# AC servomotor, 1.1 kW, short body

## Who needs it and why
Builders of packaging and assembly machines index belts and tables many times a minute. The motor sits between frame plates, where length is scarce. They want one compact servomotor with built-in absolute position feedback, for the drives and cables that they already stock.

## Performance
- 2.4 N m continuously at 4,500 rpm (1.1 kW), 8.6 N m peak
- Up to 5,000 rpm, both ways
- Rotor inertia: 2 kg cm² at most
- Belt pull: 600 N across the middle of the shaft end, for 15,000 hours at a mean 2,400 rpm
- No holding brake; the axes are horizontal

## What it must fit
- Mounting: IEC 60072 FF115, 100 mm square flange, pilot 95 j6 x 3, four 9 mm holes on a 115 mm circle, face run-out within 0.08 mm
- Shaft end: 19 k6 x 40, plain, with an M6 centre hole to DIN 332 D
- Drive: 400 V mains, 540 V link, 2.4 A rated and 9.9 A peak; it reads a Pt1000 and supplies 5 V for feedback
- Cables: M23 size 1 power and M23 17-pole signal. Each must be able to leave toward the shaft end, to its own side or to the rear, as chosen at installation

## Size and mass
With the connectors pointing at the shaft end:
- 125 mm at most behind the mounting face
- 100 mm at most above the shaft axis
- 4 kg at most

## Environment
- IP65 with cables or caps fitted
- Still air up to 40 °C, bolted to a metal machine plate

## Volume and cost
- 2,000 a year
- Factory cost: aim for 280 euro, with tooling spread over three years

**Design reasoning**

## What the numbers ask for

Three demands pull against each other: torque, a short body and low inertia. The flange is 100 mm square, so a housing with a useful wall leaves room for a stator of about 88 mm. The belt is the worst load on the shaft: 600 N, 20 mm in front of the mounting face. The peak of 8.6 N m loads the core, the stator's seat and the mounting.

The link gives the motor about 380 V (540 / √2). The winding must make its torque from 2.4 A and still leave voltage at 4,500 rpm.

## A rotor small enough to index

Torque grows with diameter squared times length, inertia with diameter to the fourth. I take a rotor 50 mm across and 28 mm long. With the shaft inside it, the core weighs about 0.42 kg, so its inertia is 0.42 × 2.5² / 2 = 1.3 kg cm². The rest of the shaft, the nut and the plastic bring that to about 1.5. A 60 mm rotor of the same torque would be 19.4 mm long, but its core alone reaches 1.9 and the whole about 2.1, over the limit.

The ten magnets are plain NdFeB blocks, 28 x 12 x 3, in closed pockets. Curved magnets glued to the surface would sit nearer the gap, but they need grinding to shape and gluing one by one. The cost aim favours blocks. Glass-filled PPS is moulded through the pockets, and forms a trough at each end for balancing putty.

## Twelve teeth, wound one by one

A winding that spans a whole pole crosses its neighbours at the ends. Half of a 21 mm pole pitch plus a 5 mm bundle makes about 15 mm an end. Coils wound round single teeth need 7. The longer ends would take the body from 111 to about 127 mm, past the limit.

The stator is split into twelve segments, so each tooth is wound in the open. Each coil has 108 turns of 0.53 mm wire, 0.6 over the enamel. They fill 30.5 of 43.6 mm², or 70%. A needle winding into a closed ring gets perhaps 45%, and copper loss would rise by half.

Four coils in series make a phase of 432 turns. With a gap of 0.6 mm and a field of 0.88 T, 2.4 A gives about 2.5 N m. Iron, seal and bearings take an estimated 0.12 of that. The margin is thin, so it is the first thing to test. The same field induces about 290 V between phases at 4,500 rpm.

A phase holds 38 m of wire, 3.0 ohm cold and about 4.2 hot: 3 × 2.4² × 4.2 = 73 W.

A motor needs 1,040 sheets of 0.35 mm electrical steel. At two million a year they are stamped, and half-sheared pegs join them in the die, so twelve stacks and one core leave the press. Cutting and stacking loose sheets would miss the cost aim. Tongues and grooves lock the segments into a ring. In the last twelve sheets at each end the slots are cut back by 0.9 mm, so that the skirts of the moulded tooth caps lie flush under the liner. A circuit board on 24 pins joins the coils, and epoxy buries the whole winding.

## A housing from a profile

A die-cast housing needs a costly tool for 2,000 pieces a year. An extruded 6063-T6 profile needs a cheap die, a saw cut and boring from both ends, so the cost aim decides for it. The rear shield and cover are shallow and carry ribs or bosses that no profile gives, so those two are die-cast in A380. The body is 98 mm square with relieved corners, which leave room for the M8 mounting screws.

The housing is shrunk on the stator with 0.1 mm of interference. Hoop stress is at most 70,000 × 0.1 / 88 = 80 MPa, against a yield of 170. Aluminium grows more than steel, so little grip is left when hot. A 2 mm round key therefore backs it up: 8.6 N m at 44 mm is 195 N, or 12 MPa of shear in steel that bears over 100.

## Bearing, nut and seal inside the flange

The fixed bearing sits in the front flange, close to the belt. The bearings' centres are 61.5 mm apart, and the load hangs 35 mm in front. The front one carries 600 × 96.5 / 61.5 = 940 N, the rear one 340 N. A 6204, rated at about 13.5 kN, lasts about 20,000 hours at 2,400 rpm. At the rear a 6002 slides in its seat under a wave washer, so the shaft can grow.

The shaft is C45. At the 18.8 mm relief behind the thread, 600 N with a 28 mm lever gives 26 MPa. Tripled for the sharp groove that is 78, against some 250 for C45 in reversed bending, with room for the nut's steady pull.

A nut clamps the inner ring and must pass over the 19 mm shaft end. The core of M20 x 1 is 18.9 mm and would not pass; that of M20 x 0.75 is 19.2. The nut is hardened and ground outside, and the lip seal runs on it. A separate seal track would add length.

An eight-screw retainer clamps the outer ring through a picked shim, since a flat-seated retainer can't follow the bearing's tolerances by itself. The flange is gravity die-cast in A356 and heat-treated. Milling its ribbed back from solid would cost more.

## Sockets, encoder and leads

Feedback is a bought absolute encoder on an 8 mm stub behind the rear shield. Fixed angled sockets point only one way, so both are bought swivel elbows. Each turns from forward, outward and to the rear, up to 227°, with the other pointing forward.

Three phase leads run to a keyed plug on the circuit board. Two sensor leads and the encoder lead also end in plugs, and the earth lead has its own screw on the housing. Slack round the encoder allows for the swivel in the phase and sensor leads; the earth and encoder leads rise along the swivel's axis, so they only twist.

## Building and servicing

The hot housing receives the wound ring, and the winding is potted. The rear shield goes in next. Shaft, front bearing, flange, nut and retainer are built as one unit and enter from the front. Sockets follow from above. Earth lug, plugs and encoder are fitted from the rear, and the cover closes the motor. With the cover off, a socket can be changed without cutting a lead.

## Check against the brief

- **2.4 N m at 4,500 rpm:** to be tested; the estimate has almost no margin. If it falls short, the stack must grow.
- **8.6 N m peak:** to be tested; about 8.9 expected, up to some 3,000 rpm.
- **5,000 rpm:** to be tested, both ways. Each rotor is balanced in two planes.
- **Inertia:** met, about 1.5 of 2 kg cm².
- **Belt pull and life:** met by calculation for the bearings' fatigue life, about 20,000 hours; how long their grease and the seal's lip last is to be tested. At a steady 4,500 rpm the same life allows only 490 N.
- **No brake:** met; without power the shaft coasts.
- **Flange and shaft end:** met: pilot 95 j6 x 3, four 9 mm holes on 115, shaft end 19 k6 x 40 with M6 centre hole. Face run-out is to be tested; play of 0.01 mm in each of two registers and 0.015 in the rear bearing's seat tilts it by 0.0175 / 61.5 × 100 = 0.03, of 0.08 allowed.
- **Drive:** supply and Pt1000 connections met; current and voltage are tested with the torque. The buyer has yet to say which encoder protocol the drives read.
- **Cables:** met, in all three directions. Toward the shaft end a cable leaves 75.5 mm above the axis, so the machine plate must end below its plug, about 60 mm up.
- **Length:** met, 111 of 125 mm. **Height above the axis:** met, 90 of 100 mm. **Mass:** met by estimate, 3.1 to 3.3 of 4 kg.
- **IP65:** to be tested, both with cables and with caps fitted. Five O-rings, the lip seal and thread locker in the nut's thread close the body, and each elbow has a swivel seal. The lip has only grease, since no oil reaches it. Snap-on dust caps have no seal, so the caps are screwed ones rated IP67, though they cost more. On the M23 x 1 thread, a fifth of a turn past first touch squeezes a cap's flat ring by 0.2 of its 1 mm, or 20%. The caps are 26 mm across. With an elbow at 227°, its cap's axis passes the other elbow's at 38 × cos 47° = 25.9 mm, and the two radii take 13 + 12.6 = 25.6.
- **40 °C air:** to be tested. Housing and cover show 0.042 m² to the air, which sheds about 25 W at 50 K. Of 73 W in the copper and 0.12 × 471 = 57 W elsewhere, some 105 must leave through the flange; what plate that takes must be worked out. The encoder is expected near 104 °C and is rated to 120.
- **Cost:** not costed; parts, work and tooling over 6,000 motors must be summed against 280 euro. The extruded housing, block magnets, cast flange and interlocked stacks serve it.

The shim must be picked for each motor. At the tightest nip the flange's bearing shoulder sees an estimated 100 MPa, against a yield of 185.

design.py (build123d, millimetres) builds the pieces and their assembly, and ends with product, the parts list, where each made piece names the folder of its shop programs. Its other words: bodies: what moves as one, the first standing still; joins: how the copies of a body hold; joints: a tree, each at 0 in the pose drawn; holds_by: the pair that keeps a setting, or hand, or load; flexible: thin and springy; cables: drawn only; order: each copy with the way it comes from, and how far; show: about six seconds of the product at work; stands: false if it is held, hung or bolted down; mounted: what a wall, door or bench holds; in_place: wound, tied or threaded where it sits; yearly: how many are made in a year; spec: the ratings, loads, sizes and flows of such a product; drives: what moves each axis. Part 1 of 2:

FILE: design.py
"""AC servomotor with a 100 mm flange: 10 poles, 12 stator segments, 2.4 N m at 4,500 rpm, IP65.

In the motor's own frame z runs along the shaft toward its free end, y is up, and the mounting face is z = 0."""

import functools
import math

from build123d import *


# Front flange: IEC 60072 FF115, form IM B5
FLANGE = 100
FLANGE_T = 23
FLANGE_CORNER = 5
FLANGE_EDGE = 0.3  # chamfer round the mounting face
PILOT_D = 95  # j6
PILOT_H = 3
MOUNT_CIRCLE = 115
MOUNT_D = 9  # for M8
TIE_AT = (26.5, 43)  # the four M6 screws that hold the flange to the housing
TIE_BORE = (11, 6.5)  # counterbore: diameter, depth below the mounting face
TIE_LENGTH = 30
FLANGE_BACK = 25  # to the ribs in its back
SHOULDER_D = 41
SHOULDER_T = 5  # behind the fixed bearing
SPIGOT_D = 91
SPIGOT_BORE = 85  # as cast
SPIGOT_L = 6
POCKET = (28, 40.2, -11)  # in the back: inner and outer radius, floor
FLANGE_RIB = (4, 5)  # width, radius of its boss
FLANGE_STOCK = 1.2  # on the casting
DOWEL = (3, 10)  # clocks the flange
DOWEL_AT = (43, -26.5)
DOWEL_IN = 6  # pressed so far into the flange
DOWEL_SEAT = 2.98
DOWEL_HOLE = 3.3  # in the housing: the register alone centres the flange, so the dowel has room
LEAD = 0.5  # lead-in chamfers
PLAY = 0.03  # comes off the small spigots
REGISTER_PLAY = 0.01  # comes off the flange's spigot and the shield's rim, finish-turned to H7/k6 and drawn home by their screws; it tilts the mounting face by 0.03, and 0.08 is allowed
COVER_PLAY = 0.08  # comes off the cover's spigot, H8/f7

# Static seals
CORD = 1.5
GROOVE_W = 2.1
GROOVE_DEPTH = 1.15
GROOVE_AT = 1.9  # from the shoulder of a spigot

# Bearing retainer, shaft seal and nut
RETAINER_D = 70
RETAINER_GAP = 0.2
RETAINER_T = 8
RETAINER_BACK = -6
RETAINER_REACH = 2  # from its back to the outer ring
# The retainer is screwed down flat on its floor. A shim, picked in steps of 0.05 to suit the bearing, lets its nose nip the outer ring by 0.02 to 0.07:
# at most 28 kN, or 100 MPa in the shoulder, which yields at 185.
SHIM = (37, 46.9, 0.2)  # DIN 988 37 x 47
NIP = 0.03
RETAINER_NOSE = RETAINER_REACH - SHIM[2] + NIP
RETAINER_LIP_D = 36  # the seal stops on it
RETAINER_CIRCLE = 58
RETAINER_SCREWS = 8
RETAINER_BORE = (9, 5.2)  # counterbore: diameter, depth
RETAINER_SCREW_L = 12
SEAL = (30, 40, 5)  # form A of DIN 3760, its spring side outward, toward a gearbox's oil
# A coupling or belt brings no oil: the lip and its track are coated with the bearings' polyurea grease, and 0.3 g of it is packed behind the lip
SEAL_AT = -1.5  # below the nut's face, clear of a hub; the lip runs 2.3 from the end of its track
NUT_EDGE_R = 0.6  # the lead-in of DIN 3760 for a seal that goes on closed side first
NUT_L = 8
NUT_PITCH = 0.75  # the thread's core passes over the shaft end
NUT_HOLE = (3, 3.5)  # for a pin wrench: diameter, depth
NUT_HOLE_CIRCLE = 25
NUT_ANGLE = 112

# Bearings: bore, outside, width, outside of the inner ring, ball
# Both are bought with clearance C3, for their tight seats on a warm shaft, and filled for life with polyurea grease for 150 C
FRONT_BEARING = (20, 47, 14, 28.6, 7.9)  # 6204-2RS C3, fixed
REAR_BEARING = (15, 32, 9, 20.4, 4.8)  # 6002-2RS C3, floating
FRONT_BEARING_FACE = RETAINER_BACK - RETAINER_REACH
FRONT_BEARING_BACK = FRONT_BEARING_FACE - FRONT_BEARING[2]
SHOULDER_BACK = FRONT_BEARING_BACK - SHOULDER_T
SEAT_PLAY = 0.015  # of the floating outer ring, H6
WAVE = (26.4, 31.6, 0.5, 1.6)  # wave washer: inside, outside, sheet, working height
WAVE_PRESS = 0.2  # it is drawn so far into the outer ring that it preloads

# Shaft: end to DIN 748, 19 k6 x 40, centre hole DIN 332 D M6
SHAFT_D = 19
SHAFT_L = 40
SHAFT_CHAMFER = 1
K_FIT = 0.01  # the middle of k5 and k6
CENTRE_HOLE = (9.6, 6.4, 5)  # mouth of the 60 degree cone, diameter and depth of the recess
CENTRE_THREAD = 16
RELIEF = (18.8, 1.5)  # behind the thread: diameter, width
COLLAR_D = 27
CORE_SEAT_D = 22
CORE_GRIP = 0.04  # interference in the rotor core
NECK_D = 19
KNURL_L = 9  # a straight knurl next to the collar keys the core all round, and the ground rest of the seat centres it
CLIP_GROOVE = (14.3, 1.1)  # DIN 471
STUB = (8, 9)  # carries the encoder: diameter, length
STUB_AT = -84
STUB_THREAD = 7

# Stator: x runs outward along a tooth
SLOTS = 12
SHEET = 0.35
LAYERS = 80
STACK = LAYERS * SHEET
STACK_FRONT = -34
STACK_BACK = STACK_FRONT - STACK
STACK_MIDDLE = STACK_FRONT - STACK / 2
STATOR_D = 88
STATOR_BORE = 51.2
TOOTH_W = 7.8
TOOTH_ROOT = 38.2  # the yoke begins here
TOOTH_NECK = 27.3  # the shoe ends here
STEP = 0.9  # at each end of a stack the slots are cut back so far, for the skirts of the tooth caps
STEP_LAYERS = 12
FULL_LAYERS = range(STEP_LAYERS, LAYERS - STEP_LAYERS)
STEPPED_LAYERS = [k for k in range(LAYERS - 1) if k not in FULL_LAYERS]  # but for the end sheet
SHOE_ANGLE = 11  # half of the shoe, in degrees
SHOE_TIP = 0.8
TONGUE = (42, 0.9, 0.8)  # the undercut tongue and groove that lock the segments into a ring: place, radius, centre beyond the flank
TONGUE_PLAY = 0.01
PUNCH_R = 0.2
INTERLOCK = (1.5, 0.2)  # half-sheared pegs that stack the sheets in the die: diameter, height
TOOTH_INTERLOCKS = [(30, 0), (40, 0)]
STATOR_KEY = (2, 10)  # a round key between housing and stator: diameter, length
KEY_AT = (44.25, 255, -32.5)  # radius, angle, front
KEY_PLAY = 0.05  # in the housing; twice that in the notch of a segment

# Tooth cap, slot liner, coil and connection ring
CAP_WALL = 1.05
CAP_DRAFT = 0.5
CAP_GAP = 0.15  # from a cap to the middle of its slot
SADDLE = 1.3
SADDLE_R = 1.2
INNER_WALL_H = 5
OUTER_WALL_H = 7
SKIRT_L = 4  # it lies in the stack's step, flush with the iron and under the liner
PAPER = 0.2  # the liner's thickness, and the radius inside its creases
LINER_OUT = 3  # it stands so far out of each end of the stack
LINER_PLAY = 0.25  # between its short side and each saddle
LINER_LAP = 3.5  # of its two flaps
POST = (2.6, 4.5)  # width, height
PIN_AT = (39.5, 4.5)
PIN = (1, 8, 3)  # diameter, length, depth in its post
PIN_POINT = 0.35
PIN_GRIP = 0.01  # the knurl on its foot bites into the post
WIRE_D = 0.53  # grade 2, 0.6 over the enamel: 108 turns fill 70% of the coil's section, which has room for 124
COIL_IN = TOOTH_NECK + PAPER
COIL_OUT = TOOTH_ROOT - PAPER
COIL_SIDE = TOOTH_W / 2 + PAPER
COIL_BUILD = (2.9, 5.4)  # depth of the turns at the shoe and at the yoke
BOARD = (54, 83, 1.6)  # inside, outside, thickness
BOARD_FRONT = STACK_BACK - OUTER_WALL_H
BOARD_BACK = BOARD_FRONT - BOARD[2]
PIN_HOLE = 1.4
HEADER_AT = (30, 308.5)  # the socket for the phase plug: radius, angle
PHASE_PINS = {"V": -5, "U": 0, "W": 5}  # along the header
PHASE_PIN = 1.2
PHASE_HOLE = 1.4
SENSOR_AT = (30.5, 240)  # radius, angle: between two end turns, with 0.8 of resin to each
SENSOR = (3, 5.3)  # its closed sheath, below the head that rests on the board: diameter, length
SENSOR_HOLE = 3.2
PHASE_PLUG = (5.4, 14, 17)  # thick, wide, long; it passes the housing's opening
SENSOR_PLUG = (3.6, 5.4, 14)
PLUG_KEY = (1.2, 0.6)  # the rib that keys a plug: width, height
PLUG_BARB = 0.4
SHROUD = (0.8, 13, 7.5)  # round a plug: wall, height over the board, depth
PLUG_PLAY = 0.05
PLUG_FRONT = BOARD_BACK - SHROUD[1] + SHROUD[2]
PHASE_LEAD = (1.8, -3.8, 6.5)  # diameter, lane in front of the socket's centre, radius of its bends
SENSOR_LEAD = (0.9, -3.2, 6)
SENSOR_PITCH = 2.5  # between its two leads
RESIN_KEY = 1.5  # the resin reaches so far in between the housing's lugs

# Rotor: x runs outward through a pole
POLES = 10
ROTOR_D = 50
MAGNET = (3, 12, STACK)
MAGNET_AT = 20.4
MAGNET_PLAY = 0.05
BARRIER = (22.1, 6.85, 7.1)  # flux barrier: where it starts, half widths of the pocket inside and outside
CORE_INTERLOCKS = (15, 5)  # radius, count
END_DISC = (34, 49, 1.5)  # of the overmould: inside, outside, thickness
TROUGH = (1.5, 2.5)  # in each end disc, for the balancing putty: thickness of its two rims, depth
PUTTY_T = 0.4

# Housing
BODY = 98
BODY_FLAT = 65
BODY_RELIEF_R = 8  # leaves room for the mounting bolts
BODY_EDGE_R = 1
HOUSING_L = 80
HOUSING_BACK = -FLANGE_T - HOUSING_L
RAW_BORE = 79  # as extruded
LUG_R = 4.5
LUG_CIRCLE = 71
LUG_ANGLES = (0, 90, 180, 270)
EARTH_ANGLE = 25
LUG_FRONT = -74
# The seat is bored to suit the gauged ring, within 0.01, and is wetted with retaining compound. Of the least grip, 0.03 is left at full load (housing 92 C, iron 105 C)
# and 0.01 when the drive trips. The ring is locked by its tongues, bonded and keyed, so it doesn't depend on that.
SHRINK = 0.1  # interference on the stator
SEAT_LEAD = 2.5  # the length of the cone that leads the stator in
WINDING_BORE = 85
REAR_BORE = 82
COVER_SCREW_AT = (43, 26.5)
SOCKET_AT = (19, -83)  # to each side, along the shaft
SOCKET_OPENING = 16

# Rear shield: z = 0 is its seat in the housing
SHIELD_AT = -81
SHIELD_D = 81
SHIELD_T = 5
SHIELD_WEB = 3
SHIELD_RIM = 37.5  # inner radius
SHIELD_BORE = 25
HUB = (39, 10)  # diameter, height
RIB = (3, 7, 29.5)  # width, height at the hub, radius where it ends
WINDOW = (25.3, 14, 76)  # below each socket, open at the rim: inner radius, first and last angle
PLUG_WINDOW = (36, -74, -28)  # round each plug on the stator: outer radius, first and last angle
CREEP_GROOVE_AT = 3.5  # an O-ring in the seat keeps the outer ring from creeping round
ARM_SPAN = 48  # the two screws of the encoder's torque arm
ARM_BOSS = (7.5, 2)  # diameter, height
REAR_BEARING_FACE = SHIELD_AT + REAR_BEARING[2]

# Grooves in the shaft: diameter, front, width
SHAFT_GROOVES = [(RELIEF[0], FRONT_BEARING_FACE + RELIEF[1], RELIEF[1]),
                 (FRONT_BEARING[0] - 0.5, FRONT_BEARING_BACK + RELIEF[1], RELIEF[1]),
                 (CORE_SEAT_D - 0.5, STACK_FRONT, CLIP_GROOVE[1]),
                 (CORE_SEAT_D - 0.5, STACK_FRONT - KNURL_L, CLIP_GROOVE[1]),
                 (REAR_BEARING[0] - 0.5, REAR_BEARING_FACE, CLIP_GROOVE[1]),
                 (CLIP_GROOVE[0], SHIELD_AT, CLIP_GROOVE[1]),
                 (STUB[0] - 0.4, STUB_AT, CLIP_GROOVE[1])]

# Rear cover: z = 0 is the joint with the housing
COVER_T = 8
COVER_STEP = 0.2
COVER_CORNER_R = 2.5
COVER_EDGE_R = 1.5
COVER_WALL = 2.8
COVER_FLOOR = 2.5
COVER_RING = 37.5  # inner radius of the spigot
COVER_SPIGOT_L = 5.5
COVER_BORE = (7.6, 4.3)  # counterbore: diameter, depth
COVER_BOSS_R = 6.3
CAST_STOCK = 0.5
DRAFT_OUT = 1.5
DRAFT_IN = 3

# Encoder: z = 0 is the back of the shield
ENCODER = (37, 18)
ENCODER_GAP = 2
ENCODER_HUB = (12, 16)
ENCODER_AT = SHIELD_AT - SHIELD_T
ARM_T = 0.4
PLUG = (7, 9, 3.6)  # along the lead, across, thick
PLUG_AT = (17, -6.5)  # its front
PLUG_ANGLE = 122

# Earth terminal
LUG_PALM = 1.6
LUG_BARREL = (4.2, 14)  # diameter, reach from the screw
LUG_HEADING = 124
LOCK_WASHER_T = 0.9

# Angled M23 sockets, size 1: z = 0 is the top of the housing, x the way that the socket points
BASE = (25.7, 3, 2.4)  # square, thickness, corner
BASE_HOLES = 19.8  # the square of holes that M23 flange sockets are sold with, on a 28 circle
SOCKET_SCREW_HEAD = (3.5, 1.5)  # DIN 920; a straight 2.5 blade reaches it past the barrel
BASE_BORE = 14
BASE_GROOVE = 19.5  # mean diameter
BASE_COLLAR = (24.6, 5.8)  # diameter, top
SWIVEL = (17.4, 15, 0.35)  # diameter, top, bead
SWIVEL_SEAL = (1, 0.8, 1.4, 9)  # cord, height and width of its room, place
BARREL = (25.2, 41)  # diameter, top
BARREL_TAPER = 0.6  # a side, at its foot; it runs out at the socket's axis, so that the screws' heads go in beside it
SOCKET_SCREW_LIFT = 8.1  # a screw comes in from the side so high over its seat
BARREL_RECESS = (14.8, 10.2)  # width, radius of its floor
RECESS_FLARE = (12, 22, 18)  # it widens into the neck: from, to, width there
SOCKET_H = 26.5
SOCKET_NECK = (20, 21)  # diameter, where the M23 thread begins on the shorter socket
SOCKET_D = 23
SOCKET_PITCH = 1
SOCKET_MOUTH = 19.5
SWIVEL_RANGE = 227  # outward and round the back, until a dust cap meets the other elbow
FEEDBACK_REACH = 37.5
POWER_REACH = 40.5
INSERT = (15, 10, 17.6)  # its back, length, diameter
CONTACT_L = 19
POWER_CONTACTS = {"V": (-4.5, 0), "U": (0, 4.5), "W": (4.5, 0), "PE": (0, -4.5)}
SPARE_CONTACTS = [(a, b) for a in (-4.5, 4.5) for b in (-4.5, 4.5)]
SIGNAL_RINGS = ((0, 1), (3, 5), (6, 11))  # radius, count
DUST_CAP = (26, 12, 1.2)  # diameter, length, floor; it screws on the M23 thread
CAP_SEAL = (18, 21.8, 0.8)  # the flat ring in its floor: inside, outside, thickness when pressed, from 1
LABEL = (50, 30, 0.2)

# Metric threads: pitch, clearance hole
METRIC = {2.5: (0.45, 2.9), 3: (0.5, 3.4), 4: (0.7, 4.5), 5: (0.8, 5.5), 6: (1, 6.6)}
SOCKET_HEADS = {3: (5.5, 2.5), 4: (7, 3), 5: (8.5, 4), 6: (10, 5)}  # ISO 4762: head, key
# Blind tapped holes: thread, depth of thread, depth of drilling
RETAINER_TAP = (5, 10.5, 12.5)
TIE_TAP = (6, 15.5, 18)
COVER_TAP = (4, 9.5, 12)
SOCKET_TAP = (2.5, 5.7, 6.4)
CENTRE_TAP = (6, CENTRE_THREAD, 21)
STUB_TAP = (3, STUB_THREAD, 9)
DRILL_POINT = 140

UP = (Align.CENTER, Align.CENTER, Align.MIN)
DOWN = (Align.CENTER, Align.CENTER, Align.MAX)


def tan(degrees):
    return math.tan(math.radians(degrees))


def polar(radius, degrees):
    return radius * math.cos(math.radians(degrees)), radius * math.sin(math.radians(degrees))


def corners(x, y):
    return [(x, y), (-x, y), (-x, -y), (x, -y)]


MOUNT_HOLES = [polar(MOUNT_CIRCLE / 2, 45 + 90 * k) for k in range(4)]
TIE_HOLES = corners(*TIE_AT)
RETAINER_HOLES = [polar(RETAINER_CIRCLE / 2, 360 / RETAINER_SCREWS * k) for k in range(RETAINER_SCREWS)]
LUG_HOLES = [polar(LUG_CIRCLE / 2, a) for a in LUG_ANGLES]
EARTH_HOLE = polar(LUG_CIRCLE / 2, EARTH_ANGLE)
COVER_HOLES = corners(*COVER_SCREW_AT)
ARM_HOLES = [(ARM_SPAN / 2, 0), (-ARM_SPAN / 2, 0)]
NUT_HOLES = [(NUT_HOLE_CIRCLE / 2, 0), (-NUT_HOLE_CIRCLE / 2, 0)]
SOCKET_HOLES = corners(BASE_HOLES / 2, BASE_HOLES / 2)
SIGNAL_CONTACTS = [polar(r, 90 + 360 / n * k) for r, n in SIGNAL_RINGS for k in range(n)]
TOOTH_ANGLES = [360 / SLOTS * (k + 0.5) for k in range(SLOTS)]
PIN_R = math.hypot(*PIN_AT)
PIN_ANGLE = math.degrees(math.atan2(PIN_AT[1], PIN_AT[0]))
PIN_PLACES = [polar(PIN_R, a + side * PIN_ANGLE) for a in TOOTH_ANGLES for side in (-1, 1)]
PHASE_PADS = {phase: (math.hypot(HEADER_AT[0], s), HEADER_AT[1] + math.degrees(math.atan2(s, HEADER_AT[0]))) for phase, s in PHASE_PINS.items()}
ROTOR_INTERLOCKS = [polar(CORE_INTERLOCKS[0], 360 / CORE_INTERLOCKS[1] * k) for k in range(CORE_INTERLOCKS[1])]
KEY_HOLE = polar(*KEY_AT[:2])
KEY_HOLE_DEPTH = STATOR_KEY[1] - KEY_AT[2] - FLANGE_T
ON_HEADER, ON_SENSOR = [Rot(0, 0, angle) * Pos(radius, 0, BOARD_BACK) for radius, angle in (HEADER_AT, SENSOR_AT)]


def half_section(points, round_at=(), radius=1):
    """The sketch that a round piece is revolved from; points are (radius, z)."""
    with BuildSketch(Plane.XZ) as sketch:
        with BuildLine():
            Polyline(*points, close=True)
        make_face()
        if round_at:
            fillet([v for v in sketch.vertices() if any(math.dist((v.X, v.Y), points[k]) < 1e-6 for k in round_at)], radius)
    return sketch.sketch


def drilled(d, depth, point=DRILL_POINT):
    """A blind hole down from z = 0, with the drill's point."""
    with BuildPart() as hole:
        revolve(half_section([(0, 0), (d / 2, 0), (d / 2, -depth), (0, -depth - d / 2 / tan(point / 2))]), Axis.Z)
    return hole.part


def tapped(d, thread, depth):
    """A blind tapped hole down from z = 0."""
    with BuildPart() as hole:
        add(drilled(d - METRIC[d][0], depth))
        Cylinder(d / 2, thread, align=DOWN)
    return hole.part


def spigot_outline(d, play, root, length, way):
    """(radius, z) along a spigot with its O-ring groove, from the shoulder to the end; way is 1 or -1 along z."""
    r, floor = (d - play) / 2, d / 2 - GROOVE_DEPTH
    steps = [(r, 0), (r, GROOVE_AT), (floor, GROOVE_AT), (floor, GROOVE_AT + GROOVE_W), (r, GROOVE_AT + GROOVE_W), (r, length - LEAD), (r - LEAD, length)]
    return [(x, root + way * z) for x, z in steps]


# ---------------------------------------------------------------- the frame


def flange_bore():
    """(radius, z) down the flange's bore: retainer pocket, O-ring rebate, bearing seat, shoulder."""
    pocket, seat, rebate = RETAINER_D / 2 + RETAINER_GAP, FRONT_BEARING[1] / 2, RETAINER_BACK - GROOVE_DEPTH
    return [(pocket + 0.3, PILOT_H), (pocket, PILOT_H - 0.3), (pocket, RETAINER_BACK), (seat + GROOVE_W, RETAINER_BACK), (seat + GROOVE_W, rebate),
            (seat + 0.3, rebate), (seat, rebate - 0.3), (seat, FRONT_BEARING_BACK), (SHOULDER_D / 2, FRONT_BEARING_BACK), (SHOULDER_D / 2, SHOULDER_BACK)]


def flange_back(stock=0):
    """(radius, z) over the flange's back as it is cast: the inside of the spigot, the ribs, and the hub that carries the shoulder."""
    end, foot = -FLANGE_T - SPIGOT_L, POCKET[0] - 0.4
    return [(SPIGOT_BORE / 2 + stock * tan(DRAFT_IN), end - stock), (SPIGOT_BORE / 2 + (end + FLANGE_BACK) * tan(DRAFT_IN), -FLANGE_BACK),
            (foot, -FLANGE_BACK), (foot + SHOULDER_BACK + FLANGE_BACK, SHOULDER_BACK), (0, SHOULDER_BACK)]


def pocket_outline(z):
    """One hollow in the flange's back at that depth, between two ribs with their bosses."""
    lean, half = (z + FLANGE_BACK) * tan(2.5), 180 / RETAINER_SCREWS
    with BuildSketch(Plane.XY.offset(z)) as outline:
        Circle(POCKET[1] - lean)
        Circle(POCKET[0] + lean, mode=Mode.SUBTRACT)
        Polygon((0, 0), polar(FLANGE, -half), polar(FLANGE, half), align=None, mode=Mode.INTERSECT)
        with PolarLocations(RETAINER_CIRCLE / 2, 2, -half, 4 * half):
            Circle(FLANGE_RIB[1] + lean, mode=Mode.SUBTRACT)
            Rectangle(RETAINER_CIRCLE / 2, FLANGE_RIB[0] + 2 * lean, align=(Align.MIN, Align.CENTER), mode=Mode.SUBTRACT)
        fillet(outline.vertices(), 1.8)
    return outline.sketch


@functools.cache
def flange_pockets():
    """The eight hollows that are cast into the flange's back; the ribs between them carry the retainer's screws."""
    with BuildPart() as pocket:
        loft([pocket_outline(-FLANGE_BACK - FLANGE_STOCK), pocket_outline(POCKET[2])], ruled=True)
        fillet(pocket.faces().sort_by(Axis.Z)[-1].edges(), 1.2)
    with BuildPart() as pockets:
        with PolarLocations(0, RETAINER_SCREWS, 180 / RETAINER_SCREWS):
            add(pocket.part)
    return pockets.part


def flange_outline(stock=0):
    with BuildSketch() as square:
        Rectangle(FLANGE + 2 * stock, FLANGE + 2 * stock)
        chamfer(square.vertices(), FLANGE_CORNER + stock / 2)
    return square.sketch


def make_front_flange():
    with BuildPart() as flange:
        extrude(flange_outline(), amount=-FLANGE_T)
        chamfer(flange.faces().sort_by(Axis.Z)[-1].edges(), FLANGE_EDGE)
        revolve(half_section([(0, 0), (PILOT_D / 2, 0), (PILOT_D / 2, PILOT_H - LEAD), (PILOT_D / 2 - LEAD, PILOT_H), (0, PILOT_H)]), Axis.Z)
        revolve(half_section([(0, -FLANGE_T), *spigot_outline(SPIGOT_D, REGISTER_PLAY, -FLANGE_T, SPIGOT_L, -1), *flange_back()], round_at=(-4,), radius=1.5), Axis.Z)
        revolve(half_section([(0, PILOT_H), *flange_bore(), (0, SHOULDER_BACK)]), Axis.Z, mode=Mode.SUBTRACT)
        add(flange_pockets(), mode=Mode.SUBTRACT)
        with Locations(*MOUNT_HOLES):
            Hole(MOUNT_D / 2)
        with Locations(*[(x, y, PILOT_H) for x, y in TIE_HOLES]):
            CounterBoreHole(METRIC[6][1] / 2, TIE_BORE[0] / 2, TIE_BORE[1] + PILOT_H)
        with Locations(*[(x, y, RETAINER_BACK) for x, y in RETAINER_HOLES]):
            add(tapped(*RETAINER_TAP), mode=Mode.SUBTRACT)
        with Locations(Location((*DOWEL_AT, -FLANGE_T), (180, 0, 0))):
            add(drilled(DOWEL_SEAT, DOWEL_IN + 1.5), mode=Mode.SUBTRACT)
    return flange.part


def retainer_outline():
    """(radius, z) of the retainer's outside, from the nose to the face; z = 0 is its back."""
    nose, rim = (FRONT_BEARING[1] - PLAY) / 2, RETAINER_D / 2
    return [(nose - 0.3, -RETAINER_NOSE), (nose, 0.3 - RETAINER_NOSE), (nose, 0), (rim - 0.3, 0), (rim, 0.3), (rim, RETAINER_T - 0.3), (rim - 0.3, RETAINER_T)]


def retainer_bore():
    """(radius, z) down the seal's seat, which has a 20 degree lead."""
    seat, stop = SEAL[1] / 2, SEAL_AT - SEAL[2] - RETAINER_BACK
    return [(seat + 0.3, RETAINER_T), (seat, RETAINER_T - 0.8), (seat, stop), (RETAINER_LIP_D / 2, stop), (RETAINER_LIP_D / 2, -RETAINER_NOSE)]


def make_bearing_retainer():
    with BuildPart() as retainer:
        revolve(half_section(retainer_outline() + retainer_bore()), Axis.Z)
        with Locations(*[(x, y, RETAINER_T) for x, y in RETAINER_HOLES]):
            CounterBoreHole(METRIC[5][1] / 2, RETAINER_BORE[0] / 2, RETAINER_BORE[1])
    return retainer.part


def body_outline(size, flat, edge_r):
    """The square with relieved corners that housing and cover share."""
    with BuildSketch() as outline:
        Rectangle(size, flat)
        Rectangle(flat, size)
        fillet([v for v in outline.vertices() if max(abs(v.X), abs(v.Y)) < flat / 2 + 0.1], BODY_RELIEF_R)
        fillet([v for v in outline.vertices() if max(abs(v.X), abs(v.Y)) > size / 2 - 0.1], edge_r)
    return outline.sketch


def housing_hollow():
    """The extrusion's five inner ribs are bored away but for the lugs that carry the shield and the earth screw."""
    with BuildSketch() as hollow:
        Circle(RAW_BORE / 2)
        for angle in (*LUG_ANGLES, EARTH_ANGLE):
            with Locations(polar(LUG_CIRCLE / 2 + LUG_R, angle)):
                SlotCenterToCenter(2 * LUG_R, 2 * LUG_R, rotation=angle, mode=Mode.SUBTRACT)
        fillet([v for v in hollow.vertices() if math.hypot(v.X, v.Y) > RAW_BORE / 2 - 0.01], 1.5)
    return hollow.sketch


def housing_profile():
    hollow = housing_hollow()
    with BuildSketch() as profile:
        add(body_outline(BODY, BODY_FLAT, BODY_EDGE_R))
        add(hollow, mode=Mode.SUBTRACT)
    return profile.sketch


def housing_front_bore():
    """(radius, z) from the front face: flange register, stator seat with its lead, room for the end turns."""
    register, seat, room = SPIGOT_D / 2, (STATOR_D - SHRINK) / 2, WINDING_BORE / 2
    step, stop = -SPIGOT_L - LEAD, STACK_BACK + FLANGE_T
    return [(register + 0.4, 0), (register, -1), (register, step), (seat, step - SEAT_LEAD), (seat, stop), (room, stop), (room, LUG_FRONT + FLANGE_T)]


def housing_rear_bore():
    """(radius, z) from the rear face: the cover's register, then the shield's with its lead."""
    seat = SHIELD_AT + FLANGE_T
    mouth = seat - SHIELD_T - LEAD
    return [(REAR_BORE / 2 + 0.4, -HOUSING_L), (REAR_BORE / 2, 1 - HOUSING_L), (REAR_BORE / 2, mouth - 1), (SHIELD_D / 2, mouth), (SHIELD_D / 2, seat)]


def make_housing():
    """z = 0 is its front face."""
    top = [Location((side * SOCKET_AT[0], BODY / 2, SOCKET_AT[1] + FLANGE_T), (-90, 0, 0)) for side in (-1, 1)]
    with BuildPart() as housing:
        extrude(housing_profile(), amount=HOUSING_L, dir=(0, 0, -1))
        for bore in (housing_front_bore(), housing_rear_bore()):
            revolve(half_section([(0, bore[0][1]), *bore, (0, bore[-1][1])]), Axis.Z, mode=Mode.SUBTRACT)
        with Locations(*TIE_HOLES):
            add(tapped(*TIE_TAP), mode=Mode.SUBTRACT)
        with Locations(KEY_HOLE):
            add(drilled(STATOR_KEY[0] + KEY_PLAY, KEY_HOLE_DEPTH, 118), mode=Mode.SUBTRACT)
        with Locations(DOWEL_AT):
            add(drilled(DOWEL_HOLE, DOWEL[1] - DOWEL_IN + 1.5), mode=Mode.SUBTRACT)
        with Locations(*[Location((x, y, -HOUSING_L), (180, 0, 0)) for x, y in COVER_HOLES]):
            add(tapped(*COVER_TAP), mode=Mode.SUBTRACT)
        with Locations(*LUG_HOLES, EARTH_HOLE):
            Hole(4 / 2)
        with Locations(*top):
            Cylinder(SOCKET_OPENING / 2, 20, align=DOWN, mode=Mode.SUBTRACT)
            with Locations(*SOCKET_HOLES):
                add(tapped(*SOCKET_TAP), mode=Mode.SUBTRACT)
    return housing.part


def shield_window(side):
    """The sector that is left open for the leads on that side."""
    inner, first, last = WINDOW
    with BuildSketch(Plane.XY.offset(-SHIELD_T - CAST_STOCK)) as window:
        with BuildLine():
            angles = [90 + side * (a - 90) for a in (first, (first + last) / 2, last)]
            ThreePointArc(*[polar(inner, a) for a in angles])
            Polyline(polar(inner, angles[2]), *[polar(0.7 * REAR_BORE, a) for a in angles[::-1]], polar(inner, angles[0]))
        make_face()
        fillet([v for v in window.vertices() if math.hypot(v.X, v.Y) < inner + 0.1], 3)
    return window.sketch


def plug_window(side):
    """The opening on that side through which a plug reaches the stator."""
    inner, (outer, first, last) = WINDOW[0], PLUG_WINDOW
    with BuildSketch(Plane.XY.offset(-SHIELD_T - CAST_STOCK)) as window:
        Circle(outer)
        Circle(inner, mode=Mode.SUBTRACT)
        Polygon(*[(0, 0), polar(BODY, 90 + side * (first - 90)), polar(BODY, 90 + side * (last - 90))][::side], align=None, mode=Mode.INTERSECT)
        fillet(window.vertices(), 3)
    return window.sketch


def cast_boss(r, foot, top):
    """A drafted boss with a fillet round its foot."""
    with BuildPart() as boss:
        revolve(half_section([(0, foot - 1), (r + 1, foot - 1), (r + 1, foot), (r, foot), (r - (top - foot) * tan(DRAFT_IN), top), (0, top)], round_at=(3,), radius=0.8), Axis.Z)
    return boss.part


@functools.cache
def shield_casting():
    """The rear shield as it leaves the die, with stock on the faces that are turned."""
    back, web, seat, top = -SHIELD_T - CAST_STOCK, SHIELD_WEB - SHIELD_T, CAST_STOCK, HUB[1] + CAST_STOCK
    rim, hub, bore, eye, floor = SHIELD_D / 2 + CAST_STOCK, HUB[0] / 2, REAR_BEARING[1] / 2 - 0.3, SHIELD_BORE / 2 - 0.3, CAST_STOCK - WAVE[3]
    out, inside = tan(DRAFT_OUT), tan(DRAFT_IN)
    flank = [(RIB[0] / 2 + 1, web - 1), (RIB[0] / 2 + 1, web), (RIB[0] / 2, web), (RIB[0] / 2 - (RIB[1] - web) * inside, RIB[1])]
    rib = half_section(flank + [(-x, z) for x, z in flank[::-1]], round_at=(2, 5), radius=0.8)
    with BuildPart() as ribs:
        for angle in (0, 90):
            extrude(rib.rotate(Axis.Z, angle), amount=LUG_CIRCLE / 2, both=True)
        revolve(half_section([(hub - 1, web - 1), (LUG_CIRCLE / 2, web - 1), (LUG_CIRCLE / 2, -LEAD), (RIB[2], -LEAD), (hub, RIB[1] - LEAD), (hub - 1, RIB[1] - LEAD)]), Axis.Z, mode=Mode.INTERSECT)
    with BuildPart() as casting:
        revolve(half_section([(eye - (floor - back) * inside, back), (rim + (seat - back) * out, back), (rim, seat), (SHIELD_RIM, seat), (SHIELD_RIM - (seat - web) * inside, web),
                              (hub + (top - web) * out, web), (hub, top), (bore, top), (bore - (top - floor) * inside, floor), (eye, floor)], round_at=(4, 5, 8)), Axis.Z)
        add(ribs.part)
        with Locations(*LUG_HOLES):
            add(cast_boss(LUG_R + (seat - web) * inside, web, seat))
        with Locations(*ARM_HOLES):
            add(cast_boss(ARM_BOSS[0] / 2, web, ARM_BOSS[1]))
        for side in (-1, 1):
            extrude(shield_window(side), amount=top - back, dir=(0, 0, 1), taper=-DRAFT_IN, mode=Mode.SUBTRACT)
            extrude(plug_window(side), amount=seat - back, dir=(0, 0, 1), taper=-DRAFT_IN, mode=Mode.SUBTRACT)
        with Locations(*[(x, y, back) for x, y in LUG_HOLES]):
            Cone(METRIC[4][1] / 2, METRIC[4][1] / 2 + (seat - back) * inside, seat - back, align=UP, mode=Mode.SUBTRACT)
    return casting.part


def shield_bore():
    """(radius, z) down the floating bearing's seat, to the floor that the wave washer bears on."""
    seat = (REAR_BEARING[1] + SEAT_PLAY) / 2
    return [(seat + 0.4, HUB[1]), (seat, HUB[1] - 0.8), (seat, -WAVE[3]), (SHIELD_BORE / 2, -WAVE[3]), (SHIELD_BORE / 2, -SHIELD_T)]


def make_rear_shield():
    rim = (SHIELD_D - REGISTER_PLAY) / 2
    with BuildPart() as shield:
        add(shield_casting())
        revolve(half_section([*shield_bore(), (rim - 0.3, -SHIELD_T), (rim, 0.3 - SHIELD_T), (rim, -LEAD), (rim - LEAD, 0), (RIB[2], 0), (RIB[2], HUB[1])]), Axis.Z, mode=Mode.INTERSECT)
        with Locations((0, 0, CREEP_GROOVE_AT)):
            Cylinder(REAR_BEARING[1] / 2 + GROOVE_DEPTH, GROOVE_W, align=UP, mode=Mode.SUBTRACT)
        with Locations(*ARM_HOLES):
            Hole(3 / 2)
    return shield.part


@functools.cache
def cover_hollow():
    """What the die's core takes out of the cover, before the spigot is added."""
    with BuildSketch(Plane.XY.offset(CAST_STOCK)) as mouth:
        add(body_outline(BODY - 2 * (COVER_STEP + COVER_WALL), BODY_FLAT - 2 * (COVER_STEP + COVER_WALL), COVER_CORNER_R))
        with Locations(*[(math.copysign(COVER_SCREW_AT[0] + COVER_BOSS_R, x), math.copysign(COVER_SCREW_AT[1] + COVER_BOSS_R, y)) for x, y in COVER_HOLES]):
            RectangleRounded(4 * COVER_BOSS_R, 4 * COVER_BOSS_R, COVER_BOSS_R, mode=Mode.SUBTRACT)
        fillet([v for v in mouth.vertices() if abs(v.X) > COVER_SCREW_AT[0] - COVER_BOSS_R - 0.1 and (abs(v.Y) > COVER_SCREW_AT[1] + 1 or abs(v.X) > COVER_SCREW_AT[0] + 1)], 1.5)
    with BuildPart() as hollow:
        extrude(mouth.sketch, amount=COVER_T - COVER_FLOOR + CAST_STOCK, dir=(0, 0, -1), taper=DRAFT_IN)
        fillet(hollow.faces().sort_by(Axis.Z)[0].edges(), 0.8)
    return hollow.part


@functools.cache
def cover_casting():
    """The rear cover as it leaves the die, with stock on the joint face and the spigot."""
    floor, top, ring, seat = COVER_FLOOR - COVER_T, COVER_SPIGOT_L + CAST_STOCK, REAR_BORE / 2 + 0.3, COVER_BORE[1] - COVER_T
    lean, inside = (top - floor) * tan(2), tan(DRAFT_IN)
    with BuildPart() as casting:
        with BuildSketch(Plane.XY.offset(CAST_STOCK)):
            add(body_outline(BODY - 2 * COVER_STEP, BODY_FLAT - 2 * COVER_STEP, COVER_CORNER_R))
        extrude(amount=COVER_T + CAST_STOCK, dir=(0, 0, -1), taper=DRAFT_OUT)
        fillet(casting.faces().sort_by(Axis.Z)[0].edges(), COVER_EDGE_R)
        add(cover_hollow(), mode=Mode.SUBTRACT)
        revolve(half_section([(COVER_RING - lean - 1, floor - 1), (ring + lean + 1, floor - 1), (ring + lean + 1, floor), (ring + lean, floor), (ring, top),
                              (COVER_RING, top), (COVER_RING - lean, floor), (COVER_RING - lean - 1, floor)], round_at=(3, 6), radius=0.8), Axis.Z)
        with Locations(*[(x, y, seat) for x, y in COVER_HOLES]):
            Cone(COVER_BORE[0] / 2 + COVER_BORE[1] * inside, COVER_BORE[0] / 2, COVER_BORE[1], align=DOWN, mode=Mode.SUBTRACT)
            Cone(METRIC[4][1] / 2, METRIC[4][1] / 2 + (CAST_STOCK - seat) * inside, CAST_STOCK - seat, align=UP, mode=Mode.SUBTRACT)
    return casting.part


def make_rear_cover():
    with BuildPart() as cover:
        add(cover_casting())
        revolve(half_section([(0, -COVER_T - 1), (BODY, -COVER_T - 1), (BODY, 0), *spigot_outline(REAR_BORE, COVER_PLAY, 0, COVER_SPIGOT_L, 1), (0, COVER_SPIGOT_L)]), Axis.Z, mode=Mode.INTERSECT)
    return cover.part


# ---------------------------------------------------------------- the stator


def tooth_flank(step=0):
    """From the yoke's joint round half a slot to the bore."""
    bore, root, flank = STATOR_BORE / 2, TOOTH_ROOT + step, TOOTH_W / 2 - step
    return [(root, slot_middle(root)), (root, flank), (TOOTH_NECK - step, flank), polar(bore + SHOE_TIP, SHOE_ANGLE), polar(bore, SHOE_ANGLE)]


def slot_middle(x):
    return x * tan(180 / SLOTS)


def segment_outline(step=0):
    """One tooth with its twelfth of the yoke; the winding machine grips it by the notch, which also takes the stator's key."""
    half, outer, bore = 180 / SLOTS, STATOR_D / 2, STATOR_BORE / 2
    flank = [polar(outer, half), *tooth_flank(step)]
    with BuildSketch() as outline:
        with BuildLine():
            ThreePointArc(polar(outer, -half), (outer, 0), polar(outer, half))
            Polyline(*flank)
            ThreePointArc(polar(bore, SHOE_ANGLE), (bore, 0), polar(bore, -SHOE_ANGLE))
            Polyline(*[(x, -y) for x, y in flank[::-1]])
        make_face()
        with Locations(Rot(0, 0, half) * Pos(TONGUE[0], TONGUE[2])):
            Circle(TONGUE[1] - TONGUE_PLAY)
        with Locations(Rot(0, 0, -half) * Pos(TONGUE[0], TONGUE[2])):
            Circle(TONGUE[1], mode=Mode.SUBTRACT)
        fillet([v for v in outline.vertices() if abs(abs(v.Y) - slot_middle(v.X)) < 1e-4 and abs(math.hypot(v.X, v.Y) - TONGUE[0]) < TONGUE[1]], PUNCH_R)
        with Locations((KEY_AT[0], 0)):
            Circle(STATOR_KEY[0] / 2 + KEY_PLAY, mode=Mode.SUBTRACT)
    return outline.sketch


def interlocked_sheet(outline, places, end):
    """Each sheet's pegs are pushed into the pits of the one before it. For the end sheet of a stack the die pierces these places, which parts it from the next stack."""
    with BuildPart() as sheet:
        extrude(outline, amount=SHEET, dir=(0, 0, 1))
        with Locations(*places):
            Cylinder(INTERLOCK[0] / 2, SHEET if end else INTERLOCK[1], align=UP, mode=Mode.SUBTRACT)
        if not end:
            with Locations(*[(x, y, SHEET) for x, y in places]):
                Cylinder(INTERLOCK[0] / 2, INTERLOCK[1], align=UP)
    return sheet.part


def make_stator_lamination():
    return interlocked_sheet(segment_outline(), TOOTH_INTERLOCKS, end=False)


def make_stator_step_lamination():
    return interlocked_sheet(segment_outline(STEP), TOOTH_INTERLOCKS, end=False)


def make_stator_end_lamination():
    return interlocked_sheet(segment_outline(STEP), TOOTH_INTERLOCKS, end=True)


@functools.cache
def make_tooth_cap():
    """Insulates one end of a tooth: z = 0 lies on the end of the stack, and a skirt reaches into each slot, under its liner."""
    inner, outer, flank = TOOTH_NECK, TOOTH_ROOT, TOOTH_W / 2
    edge = lambda x: (x, slot_middle(x) - CAP_GAP)
    with BuildPart() as skirt:
        with BuildSketch():
            Polygon((inner - STEP, flank - STEP), (outer + STEP, flank - STEP), edge(outer + STEP), edge(outer), (outer, flank), (inner, flank), edge(inner), edge(inner - STEP), align=None)
        extrude(amount=SKIRT_L, taper=CAP_DRAFT)
    with BuildPart() as cap:
        with BuildSketch(Plane.YZ.offset(inner - CAP_WALL / 2)) as saddle:
            Rectangle(2 * COIL_SIDE, SADDLE, align=(Align.CENTER, Align.MIN))
            fillet(saddle.vertices().group_by(Axis.Y)[-1], SADDLE_R)
        extrude(amount=outer - inner + CAP_WALL)
        for x, height in ((inner - CAP_WALL, INNER_WALL_H), (outer, OUTER_WALL_H)):
            side = [edge(x + CAP_WALL), edge(x)]
            with BuildSketch():
                Polygon(*side, *[(a, -b) for a, b in side[::-1]], align=None)
            extrude(amount=height, taper=CAP_DRAFT)
        with BuildSketch():  # posts for the terminal pins
            with Locations((PIN_AT[0], PIN_AT[1]), (PIN_AT[0], -PIN_AT[1])):
                Rectangle(POST[0], POST[0])
        extrude(amount=POST[1], taper=CAP_DRAFT)
        with BuildSketch(Plane.XY.offset(POST[1])):  # the wire's ends pass through the wall
            with Locations((outer, PIN_AT[1]), (outer, -PIN_AT[1])):
                Rectangle(3 * CAP_WALL, POST[0] - 0.2)
        extrude(amount=OUTER_WALL_H, taper=-2, mode=Mode.SUBTRACT)
        with Locations((PIN_AT[0], PIN_AT[1], POST[1]), (PIN_AT[0], -PIN_AT[1], POST[1])):
            Cylinder((PIN[0] - PIN_GRIP) / 2, PIN[2], align=DOWN, mode=Mode.SUBTRACT)
        add([mirror(skirt.part, Plane.XY, mode=Mode.PRIVATE), Rot(180, 0, 0) * skirt.part])
    return cap.part


def coil_top(x, off=0):
    """(x, y) on the outside of a coil in its slot, or so far off it."""
    slope = (COIL_BUILD[1] - COIL_BUILD[0]) / (COIL_OUT - COIL_IN)
    return x, COIL_SIDE + COIL_BUILD[0] + slope * (x - COIL_IN) + off * math.hypot(1, slope)


def liner_line():
    """The middle of the paper, from the end of the long flap round the coil to the end of the short flap that laps it."""
    half, lap = PAPER / 2, 1.7 * PAPER
    return [coil_top(COIL_OUT - 2 * PAPER, half), coil_top(COIL_IN - half, half), (COIL_IN - half, COIL_SIDE - half), (COIL_OUT + half, COIL_SIDE - half),
            coil_top(COIL_OUT + half, lap), coil_top(COIL_OUT - 2 * PAPER - LINER_LAP, lap)]


@functools.cache
def make_slot_liner():
    """Wraps one side of a coil, against the iron and against the next phase; z = 0 is the middle of the stack.
    It laps the skirts of both caps, so that no way from wire to iron is under 3 mm. Its flaps stand open while the coil is wound."""
    with BuildPart() as liner:
        with BuildSketch():
            with BuildLine():
                FilletPolyline(*liner_line(), radius=1.5 * PAPER)
            trace(line_width=PAPER)
        extrude(amount=STACK / 2 + LINER_OUT, both=True)
        with Locations(*[(TOOTH_ROOT, 0, way * (STACK / 2 + LINER_OUT)) for way in (-1, 1)]):  # notches for the saddles
            Box(TOOTH_ROOT, 2 * (COIL_SIDE + 2 * PAPER), 2 * (LINER_OUT + LINER_PLAY), mode=Mode.SUBTRACT)
    return liner.part


@functools.cache
def make_coil():
    """108 turns on one tooth, with both ends wrapped round the pins; z = 0 is the middle of the stack."""
    # The turns are drawn as their envelope
    tail = -STACK / 2 - POST[1] - 0.1
    across, along = COIL_SIDE - SADDLE_R, STACK / 2 + SADDLE - SADDLE_R
    with BuildPart() as coil:
        with BuildSketch():
            with BuildLine():
                Polyline((COIL_IN, COIL_SIDE), (COIL_OUT, COIL_SIDE), coil_top(COIL_OUT), coil_top(COIL_IN), close=True)
            make_face()
            chamfer(vertices(), WIRE_D / 2)
        extrude(amount=along, dir=(0, 0, 1))
        revolve(coil.faces().sort_by(Axis.Z)[-1], Axis((0, across, along), (1, 0, 0)), 90)
        extrude(coil.faces().sort_by(Axis.Y)[0], amount=across)
        mirror(about=Plane.XZ)
        mirror(about=Plane.XY)
        for side in (-1, 1):
            with Locations((COIL_OUT - WIRE_D, side * PIN_AT[1], tail - WIRE_D)):
                Cylinder(WIRE_D / 2, PIN_AT[0] - COIL_OUT, rotation=(0, 90, 0), align=UP)
            with Locations((PIN_AT[0], side * PIN_AT[1], tail)):
                Cylinder(PIN[0] / 2 + WIRE_D, 3 * WIRE_D, align=DOWN)
                Cylinder(PIN[0] / 2, 3 * WIRE_D, align=DOWN, mode=Mode.SUBTRACT)
    return coil.part


def make_terminal_pin():
    """Its point finds the hole in the connection ring."""
    with BuildPart() as pin:
        Cylinder(PIN[0] / 2, PIN[1], align=DOWN)
        chamfer(pin.edges().group_by(Axis.Z)[0], PIN_POINT)
    return pin.part


def make_connection_ring():
    """The circuit board that joins the coils into three phases and a star point."""
    with BuildPart() as board:
        with BuildSketch():
            Circle(BOARD[1] / 2)
            Circle(BOARD[0] / 2, mode=Mode.SUBTRACT)
            with Locations(*PIN_PLACES):
                Circle(PIN_HOLE / 2, mode=Mode.SUBTRACT)
            with Locations(*[polar(*pad) for pad in PHASE_PADS.values()]):
                Circle(PHASE_HOLE / 2, mode=Mode.SUBTRACT)
            with Locations(polar(*SENSOR_AT)):
                Circle(SENSOR_HOLE / 2, mode=Mode.SUBTRACT)
        extrude(amount=BOARD[2])
    return board.part


def make_stator_resin():
    """Poured under vacuum round a mandrel: it fills the slots, buries the winding and the connection ring, and locks between the housing's lugs."""
    half, inner = 180 / SLOTS, STATOR_BORE / 2 + 0.2
    front, step = STACK_FRONT + OUTER_WALL_H + 1, -FLANGE_T - SPIGOT_L - LEAD - SEAT_LEAD
    seat, room, free = (STATOR_D - SHRINK) / 2, WINDING_BORE / 2, SPIGOT_BORE / 2 - 1
    stepped = STEP_LAYERS * SHEET
    between_lugs = housing_hollow()
    with BuildPart() as slots:
        for cut_back, back, length in ((STEP, STACK_BACK, stepped), (0, STACK_BACK + stepped, STACK - 2 * stepped), (STEP, STACK_FRONT - stepped, stepped)):
            half_slot = [*tooth_flank(cut_back)[:-1], polar(inner, SHOE_ANGLE), polar(inner, half)]
            with BuildSketch(Plane.XY.offset(back)):
                for side in (-1, 1):
                    Polygon(*[(x, side * y) for x, y in half_slot][::-side], align=None)
            extrude(amount=length, dir=(0, 0, 1))
    with BuildPart() as buried:
        revolve(half_section([(BOARD[0] / 2, BOARD_FRONT), (BOARD[1] / 2, BOARD_FRONT), (BOARD[1] / 2, BOARD_BACK), (BOARD[0] / 2, BOARD_BACK)]), Axis.Z)
        with Locations(*[(x, y, LUG_FRONT) for x, y in (*LUG_HOLES, EARTH_HOLE)]):
            Cylinder(METRIC[4][1] / 2, 1, align=UP)  # plugs keep the threads clean
        with Locations((*KEY_HOLE, KEY_AT[2])):
            Cylinder(STATOR_KEY[0] / 2, STATOR_KEY[1], align=DOWN)
        with Locations(ON_HEADER):
            add(make_phase_header())
        with Locations(ON_SENSOR):
            add(make_temperature_sensor())
    with BuildPart() as resin:
        revolve(half_section([(inner, front - 2.3), (inner + 2.3, front), (free, front), (free, step), (seat, step), (seat, STACK_FRONT), (inner, STACK_FRONT)]), Axis.Z)
        revolve(half_section([(inner, STACK_BACK), (room, STACK_BACK), (room, LUG_FRONT), (inner, LUG_FRONT)]), Axis.Z)
        with BuildSketch(Plane.XY.offset(LUG_FRONT)):
            add(between_lugs)
            Circle(inner, mode=Mode.SUBTRACT)
        extrude(amount=RESIN_KEY, dir=(0, 0, -1))
        add(buried.part, mode=Mode.SUBTRACT)
        with PolarLocations(0, SLOTS, start_angle=half):
            add(slots.part)
            with Locations(*[(PIN_AT[0], side * PIN_AT[1], STACK_BACK - POST[1] + PIN[2]) for side in (-1, 1)]):
                add(make_terminal_pin(), mode=Mode.SUBTRACT)
            with Locations(Pos(0, 0, STACK_FRONT), Pos(0, 0, STACK_BACK) * Rot(180, 0, 0)):
                add(make_tooth_cap(), mode=Mode.SUBTRACT)
            with Locations(Pos(0, 0, STACK_MIDDLE), Pos(0, 0, STACK_MIDDLE) * Rot(180, 0, 0)):
                add(make_slot_liner(), mode=Mode.SUBTRACT)
            with Locations((0, 0, STACK_MIDDLE)):
                add(make_coil(), mode=Mode.SUBTRACT)
    return resin.part


def keyed_outline(plug, z, grow=0):
    """A plug's section, with the rib that keys it on its outer side."""
    with BuildSketch(Plane.XY.offset(z)) as outline:
        RectangleRounded(plug[0] + 2 * grow, plug[1] + 2 * grow, 0.8 + grow)
        with Locations((plug[0] / 2, plug[1] / 6)):
            Rectangle(2 * (PLUG_KEY[1] + grow), PLUG_KEY[0] + 2 * grow)
    return outline.sketch


def latching_plug(plug):
    """z = 0 is the back of the connection ring; the barb on its inner side latches in the shroud's window."""
    front, catch, face = SHROUD[2] - SHROUD[1], 2 - SHROUD[1], -plug[0] / 2
    with BuildPart() as body:
        extrude(keyed_outline(plug, front), amount=plug[2], dir=(0, 0, -1))
        chamfer(body.faces().sort_by(Axis.Z)[-1].edges(), 0.3)
        with BuildSketch(Plane.XZ):
            Polygon((face, catch), (face, catch + 4 * PLUG_BARB), (face - PLUG_BARB, catch + PLUG_BARB), (face - PLUG_BARB, catch), align=None)
        extrude(amount=1, both=True)
    return body.part

def shroud(plug):
    """The keyed socket for that plug, standing on the back of the connection ring; its foot is buried in the resin."""
    wall, height, deep = SHROUD
    with BuildPart() as body:
        extrude(keyed_outline(plug, 0, wall + PLUG_PLAY), amount=height, dir=(0, 0, -1))
        extrude(keyed_outline(plug, deep - height, PLUG_PLAY), amount=deep, dir=(0, 0, -1), mode=Mode.SUBTRACT)
        with Locations((-plug[0] / 2, 0, 2 - height)):
            Box(4 * wall, 2.2, 5 * PLUG_BARB, align=UP, mode=Mode.SUBTRACT)
    return body.part


def make_phase_header():
    with BuildPart() as header:
        add(shroud(PHASE_PLUG))
        with Locations(*[(0, s) for s in PHASE_PINS.values()]):
            Cylinder(PHASE_PIN / 2, BOARD[2] + 0.5, align=UP)
    return header.part


def make_phase_plug():
    return latching_plug(PHASE_PLUG)


def make_temperature_sensor():
    """Sheath and socket are one closed moulding, so that nothing of the 5 V circuit lies bare near the winding or the connection ring."""
    with BuildPart() as sensor:
        add(shroud(SENSOR_PLUG))
        Cylinder(SENSOR[0] / 2, SENSOR[1], align=UP)
        fillet(sensor.edges().group_by(Axis.Z)[-1], SENSOR[0] / 2 - 0.1)
    return sensor.part


def make_sensor_plug():
    return latching_plug(SENSOR_PLUG)


# ---------------------------------------------------------------- the rotor


def shaft_outline(stock=0):
    """(radius, z) from the output end to the encoder end; stock is left on the faces that are ground."""
    end, front, core, rear, stub = [d / 2 + stock for d in (SHAFT_D + K_FIT, FRONT_BEARING[0] + K_FIT, CORE_SEAT_D + CORE_GRIP, REAR_BEARING[0] + K_FIT, STUB[0] - 0.01)]
    thread, collar, neck, last = FRONT_BEARING[0] / 2, COLLAR_D / 2, NECK_D / 2, STUB_AT - STUB[1]
    return [(end - SHAFT_CHAMFER, SHAFT_L), (end, SHAFT_L - SHAFT_CHAMFER), (end, 0), (thread, -LEAD), (thread, FRONT_BEARING_FACE + LEAD), (front, FRONT_BEARING_FACE), (front, FRONT_BEARING_BACK),
            (collar - 0.3, FRONT_BEARING_BACK), (collar, FRONT_BEARING_BACK - 0.3), (collar, STACK_FRONT + 0.3), (collar - 0.3, STACK_FRONT), (core, STACK_FRONT),
            (core, STACK_BACK + stock / 0.4), (core - stock - 0.4, STACK_BACK - 1), (neck, STACK_BACK - 1),
            (neck, REAR_BEARING_FACE + 0.3), (neck - 0.3, REAR_BEARING_FACE), (rear, REAR_BEARING_FACE), (rear, STUB_AT + LEAD), (rear - LEAD, STUB_AT), (stub, STUB_AT), (stub, last + LEAD), (stub - LEAD, last)]


def make_shaft():
    """z = 0 is the mounting face."""
    outline = shaft_outline()
    mouth, recess, deep = CENTRE_HOLE
    with BuildPart() as shaft:
        revolve(half_section([(0, SHAFT_L), *outline, (0, outline[-1][1])]), Axis.Z)
        for d, front, width in SHAFT_GROOVES:
            revolve(half_section([(d / 2, front), (COLLAR_D, front), (COLLAR_D, front - width), (d / 2, front - width)]), Axis.Z, mode=Mode.SUBTRACT)
        with Locations((0, 0, SHAFT_L)):
            add(tapped(*CENTRE_TAP), mode=Mode.SUBTRACT)
            add(drilled(recess, deep), mode=Mode.SUBTRACT)
            Cone(recess / 2, mouth / 2, (mouth - recess) / 2 / tan(30), align=DOWN, mode=Mode.SUBTRACT)
        with Locations(Location((0, 0, outline[-1][1]), (180, 0, 0))):
            add(tapped(*STUB_TAP), mode=Mode.SUBTRACT)
            Cone(1, 2, 1 / tan(30), align=DOWN, mode=Mode.SUBTRACT)
    return shaft.part


def nut_outline(stock=0):
    """(radius, z) from the face's edge to the nose that bears on the inner ring; the seal's lip runs on the outside."""
    r = SEAL[0] / 2 + stock
    return [(r, 0), (r, 0.6 - NUT_L), (COLLAR_D / 2, 0.6 - NUT_L), (COLLAR_D / 2, -NUT_L)]


def make_shaft_nut():
    bore = FRONT_BEARING[0] / 2
    with BuildPart() as nut:
        revolve(half_section([(bore + LEAD, 0), *nut_outline(), (bore + 0.3, -NUT_L), (bore, 0.3 - NUT_L), (bore, -LEAD)], round_at=(1,), radius=NUT_EDGE_R), Axis.Z)
        with Locations(*NUT_HOLES):
            add(drilled(*NUT_HOLE), mode=Mode.SUBTRACT)
    return nut.part


def magnet_pocket():
    """A seat for one magnet, with a flux barrier at each side."""
    near, far, wide = MAGNET_AT - MAGNET_PLAY, MAGNET_AT + MAGNET[0] + MAGNET_PLAY, MAGNET[1] / 2 + MAGNET_PLAY
    side = [(near, wide), (BARRIER[0], wide), (BARRIER[0], BARRIER[1]), (far, BARRIER[2])]
    with BuildSketch() as pocket:
        with BuildLine():
            Polyline(*[(x, -y) for x, y in side], *side[::-1], close=True)
        make_face()
        fillet([v for v in pocket.vertices() if abs(v.Y) > wide + 0.1], PUNCH_R)
    return pocket.sketch


def rotor_outline():
    pocket = magnet_pocket()
    with BuildSketch() as outline:
        Circle(ROTOR_D / 2)
        Circle(CORE_SEAT_D / 2, mode=Mode.SUBTRACT)
        with PolarLocations(0, POLES):
            add(pocket, mode=Mode.SUBTRACT)
    return outline.sketch


def make_rotor_lamination():
    return interlocked_sheet(rotor_outline(), ROTOR_INTERLOCKS, end=False)


def make_rotor_end_lamination():
    return interlocked_sheet(rotor_outline(), ROTOR_INTERLOCKS, end=True)


def make_magnet():
    with BuildPart() as magnet:
        Box(*MAGNET, align=(Align.MIN, Align.CENTER, Align.MIN))
    return magnet.part


def barrier_outline():
    """The room that a magnet leaves free in its pocket."""
    with BuildSketch() as barriers:
        add(magnet_pocket())
        Rectangle(ROTOR_D, MAGNET[1], mode=Mode.SUBTRACT)
        Rectangle(2 * BARRIER[0], ROTOR_D, mode=Mode.SUBTRACT)
    return barriers.sketch


def trough_outline(height):
    """(radius, z) round a balancing trough, from its floor, z = 0, up to that height."""
    inner, outer, lean = END_DISC[0] / 2 + TROUGH[0], END_DISC[1] / 2 - TROUGH[0], height * tan(DRAFT_OUT)
    return [(inner - lean, height), (inner, 0), (outer, 0), (outer + lean, height)]


@functools.cache
def make_rotor_overmould():
    """Fills the flux barriers and closes both ends of the pockets; z = 0 is the back of the stack. The troughs in its ends are the two balancing planes."""
    inner, outer, thick = END_DISC[0] / 2, END_DISC[1] / 2, END_DISC[2]
    top = thick + TROUGH[1]
    lean = top * tan(DRAFT_OUT)
    end = [(outer, 0), (outer - lean, top), *[(r, thick + z) for r, z in trough_outline(TROUGH[1])[::-1]], (inner + lean, top), (inner, 0)]
    with BuildPart() as overmould:
        with BuildSketch():
            with PolarLocations(0, POLES):
                add(barrier_outline())
        extrude(amount=STACK, dir=(0, 0, 1))
        for face, way in ((0, -1), (STACK, 1)):
            revolve(half_section([(r, face + way * z) for r, z in end], round_at=range(1, 7), radius=PUTTY_T), Axis.Z)
    return overmould.part


def make_balancing_putty():
    """A dab in each trough brings the rotor to ISO 21940 G2.5, 1.8 g mm a plane at 5,000 rpm; a quarter of a trough takes 15 g mm."""
    # Its place and size differ from rotor to rotor, so it is drawn spread evenly
    with BuildPart() as putty:
        revolve(half_section(trough_outline(2 * PUTTY_T), round_at=(1, 2), radius=PUTTY_T), Axis.Z)
        split(bisect_by=Plane.XY.offset(PUTTY_T), keep=Keep.BOTTOM)
    return putty.part


# ---------------------------------------------------------------- bought parts


def make_cap_screw(d, length):
    head, key = SOCKET_HEADS[d]
    with BuildPart() as screw:
        revolve(half_section([(0, -length), (0.38 * d, -length), (d / 2, 0.12 * d - length), (d / 2, 0), (head / 2, 0), (head / 2, 0.9 * d), (0.45 * head, d), (0, d)]), Axis.Z)
        with BuildSketch(Plane.XY.offset(d)):
            RegularPolygon(key / 2, 6, major_radius=False, rotation=30)
        extrude(amount=-0.55 * d, mode=Mode.SUBTRACT)
    return screw.part


def make_socket_screw():
    """DIN 920 M2.5 x 8."""
    r, high = SOCKET_SCREW_HEAD[0] / 2, SOCKET_SCREW_HEAD[1]
    with BuildPart() as screw:
        revolve(half_section([(0, high), (r, high), (r, 0), (1.25, 0), (1.25, -7.7), (0.95, -8), (0, -8)], round_at=(1,), radius=0.7), Axis.Z)
        with Locations((0, 0, high)):
            Box(2 * r, 0.6, 0.7, align=DOWN, mode=Mode.SUBTRACT)
    return screw.part


def make_inner_ring(bearing):
    bore, outside, width, land, ball = bearing
    with BuildPart() as ring:
        revolve(half_section([(bore / 2, 0.3), (bore / 2 + 0.3, 0), (land / 2, 0), (land / 2, width), (bore / 2 + 0.3, width), (bore / 2, width - 0.3)]), Axis.Z)
        with Locations((0, 0, width / 2)):
            Torus((bore + outside) / 4, ball / 2 + 0.03, mode=Mode.SUBTRACT)
    return ring.part
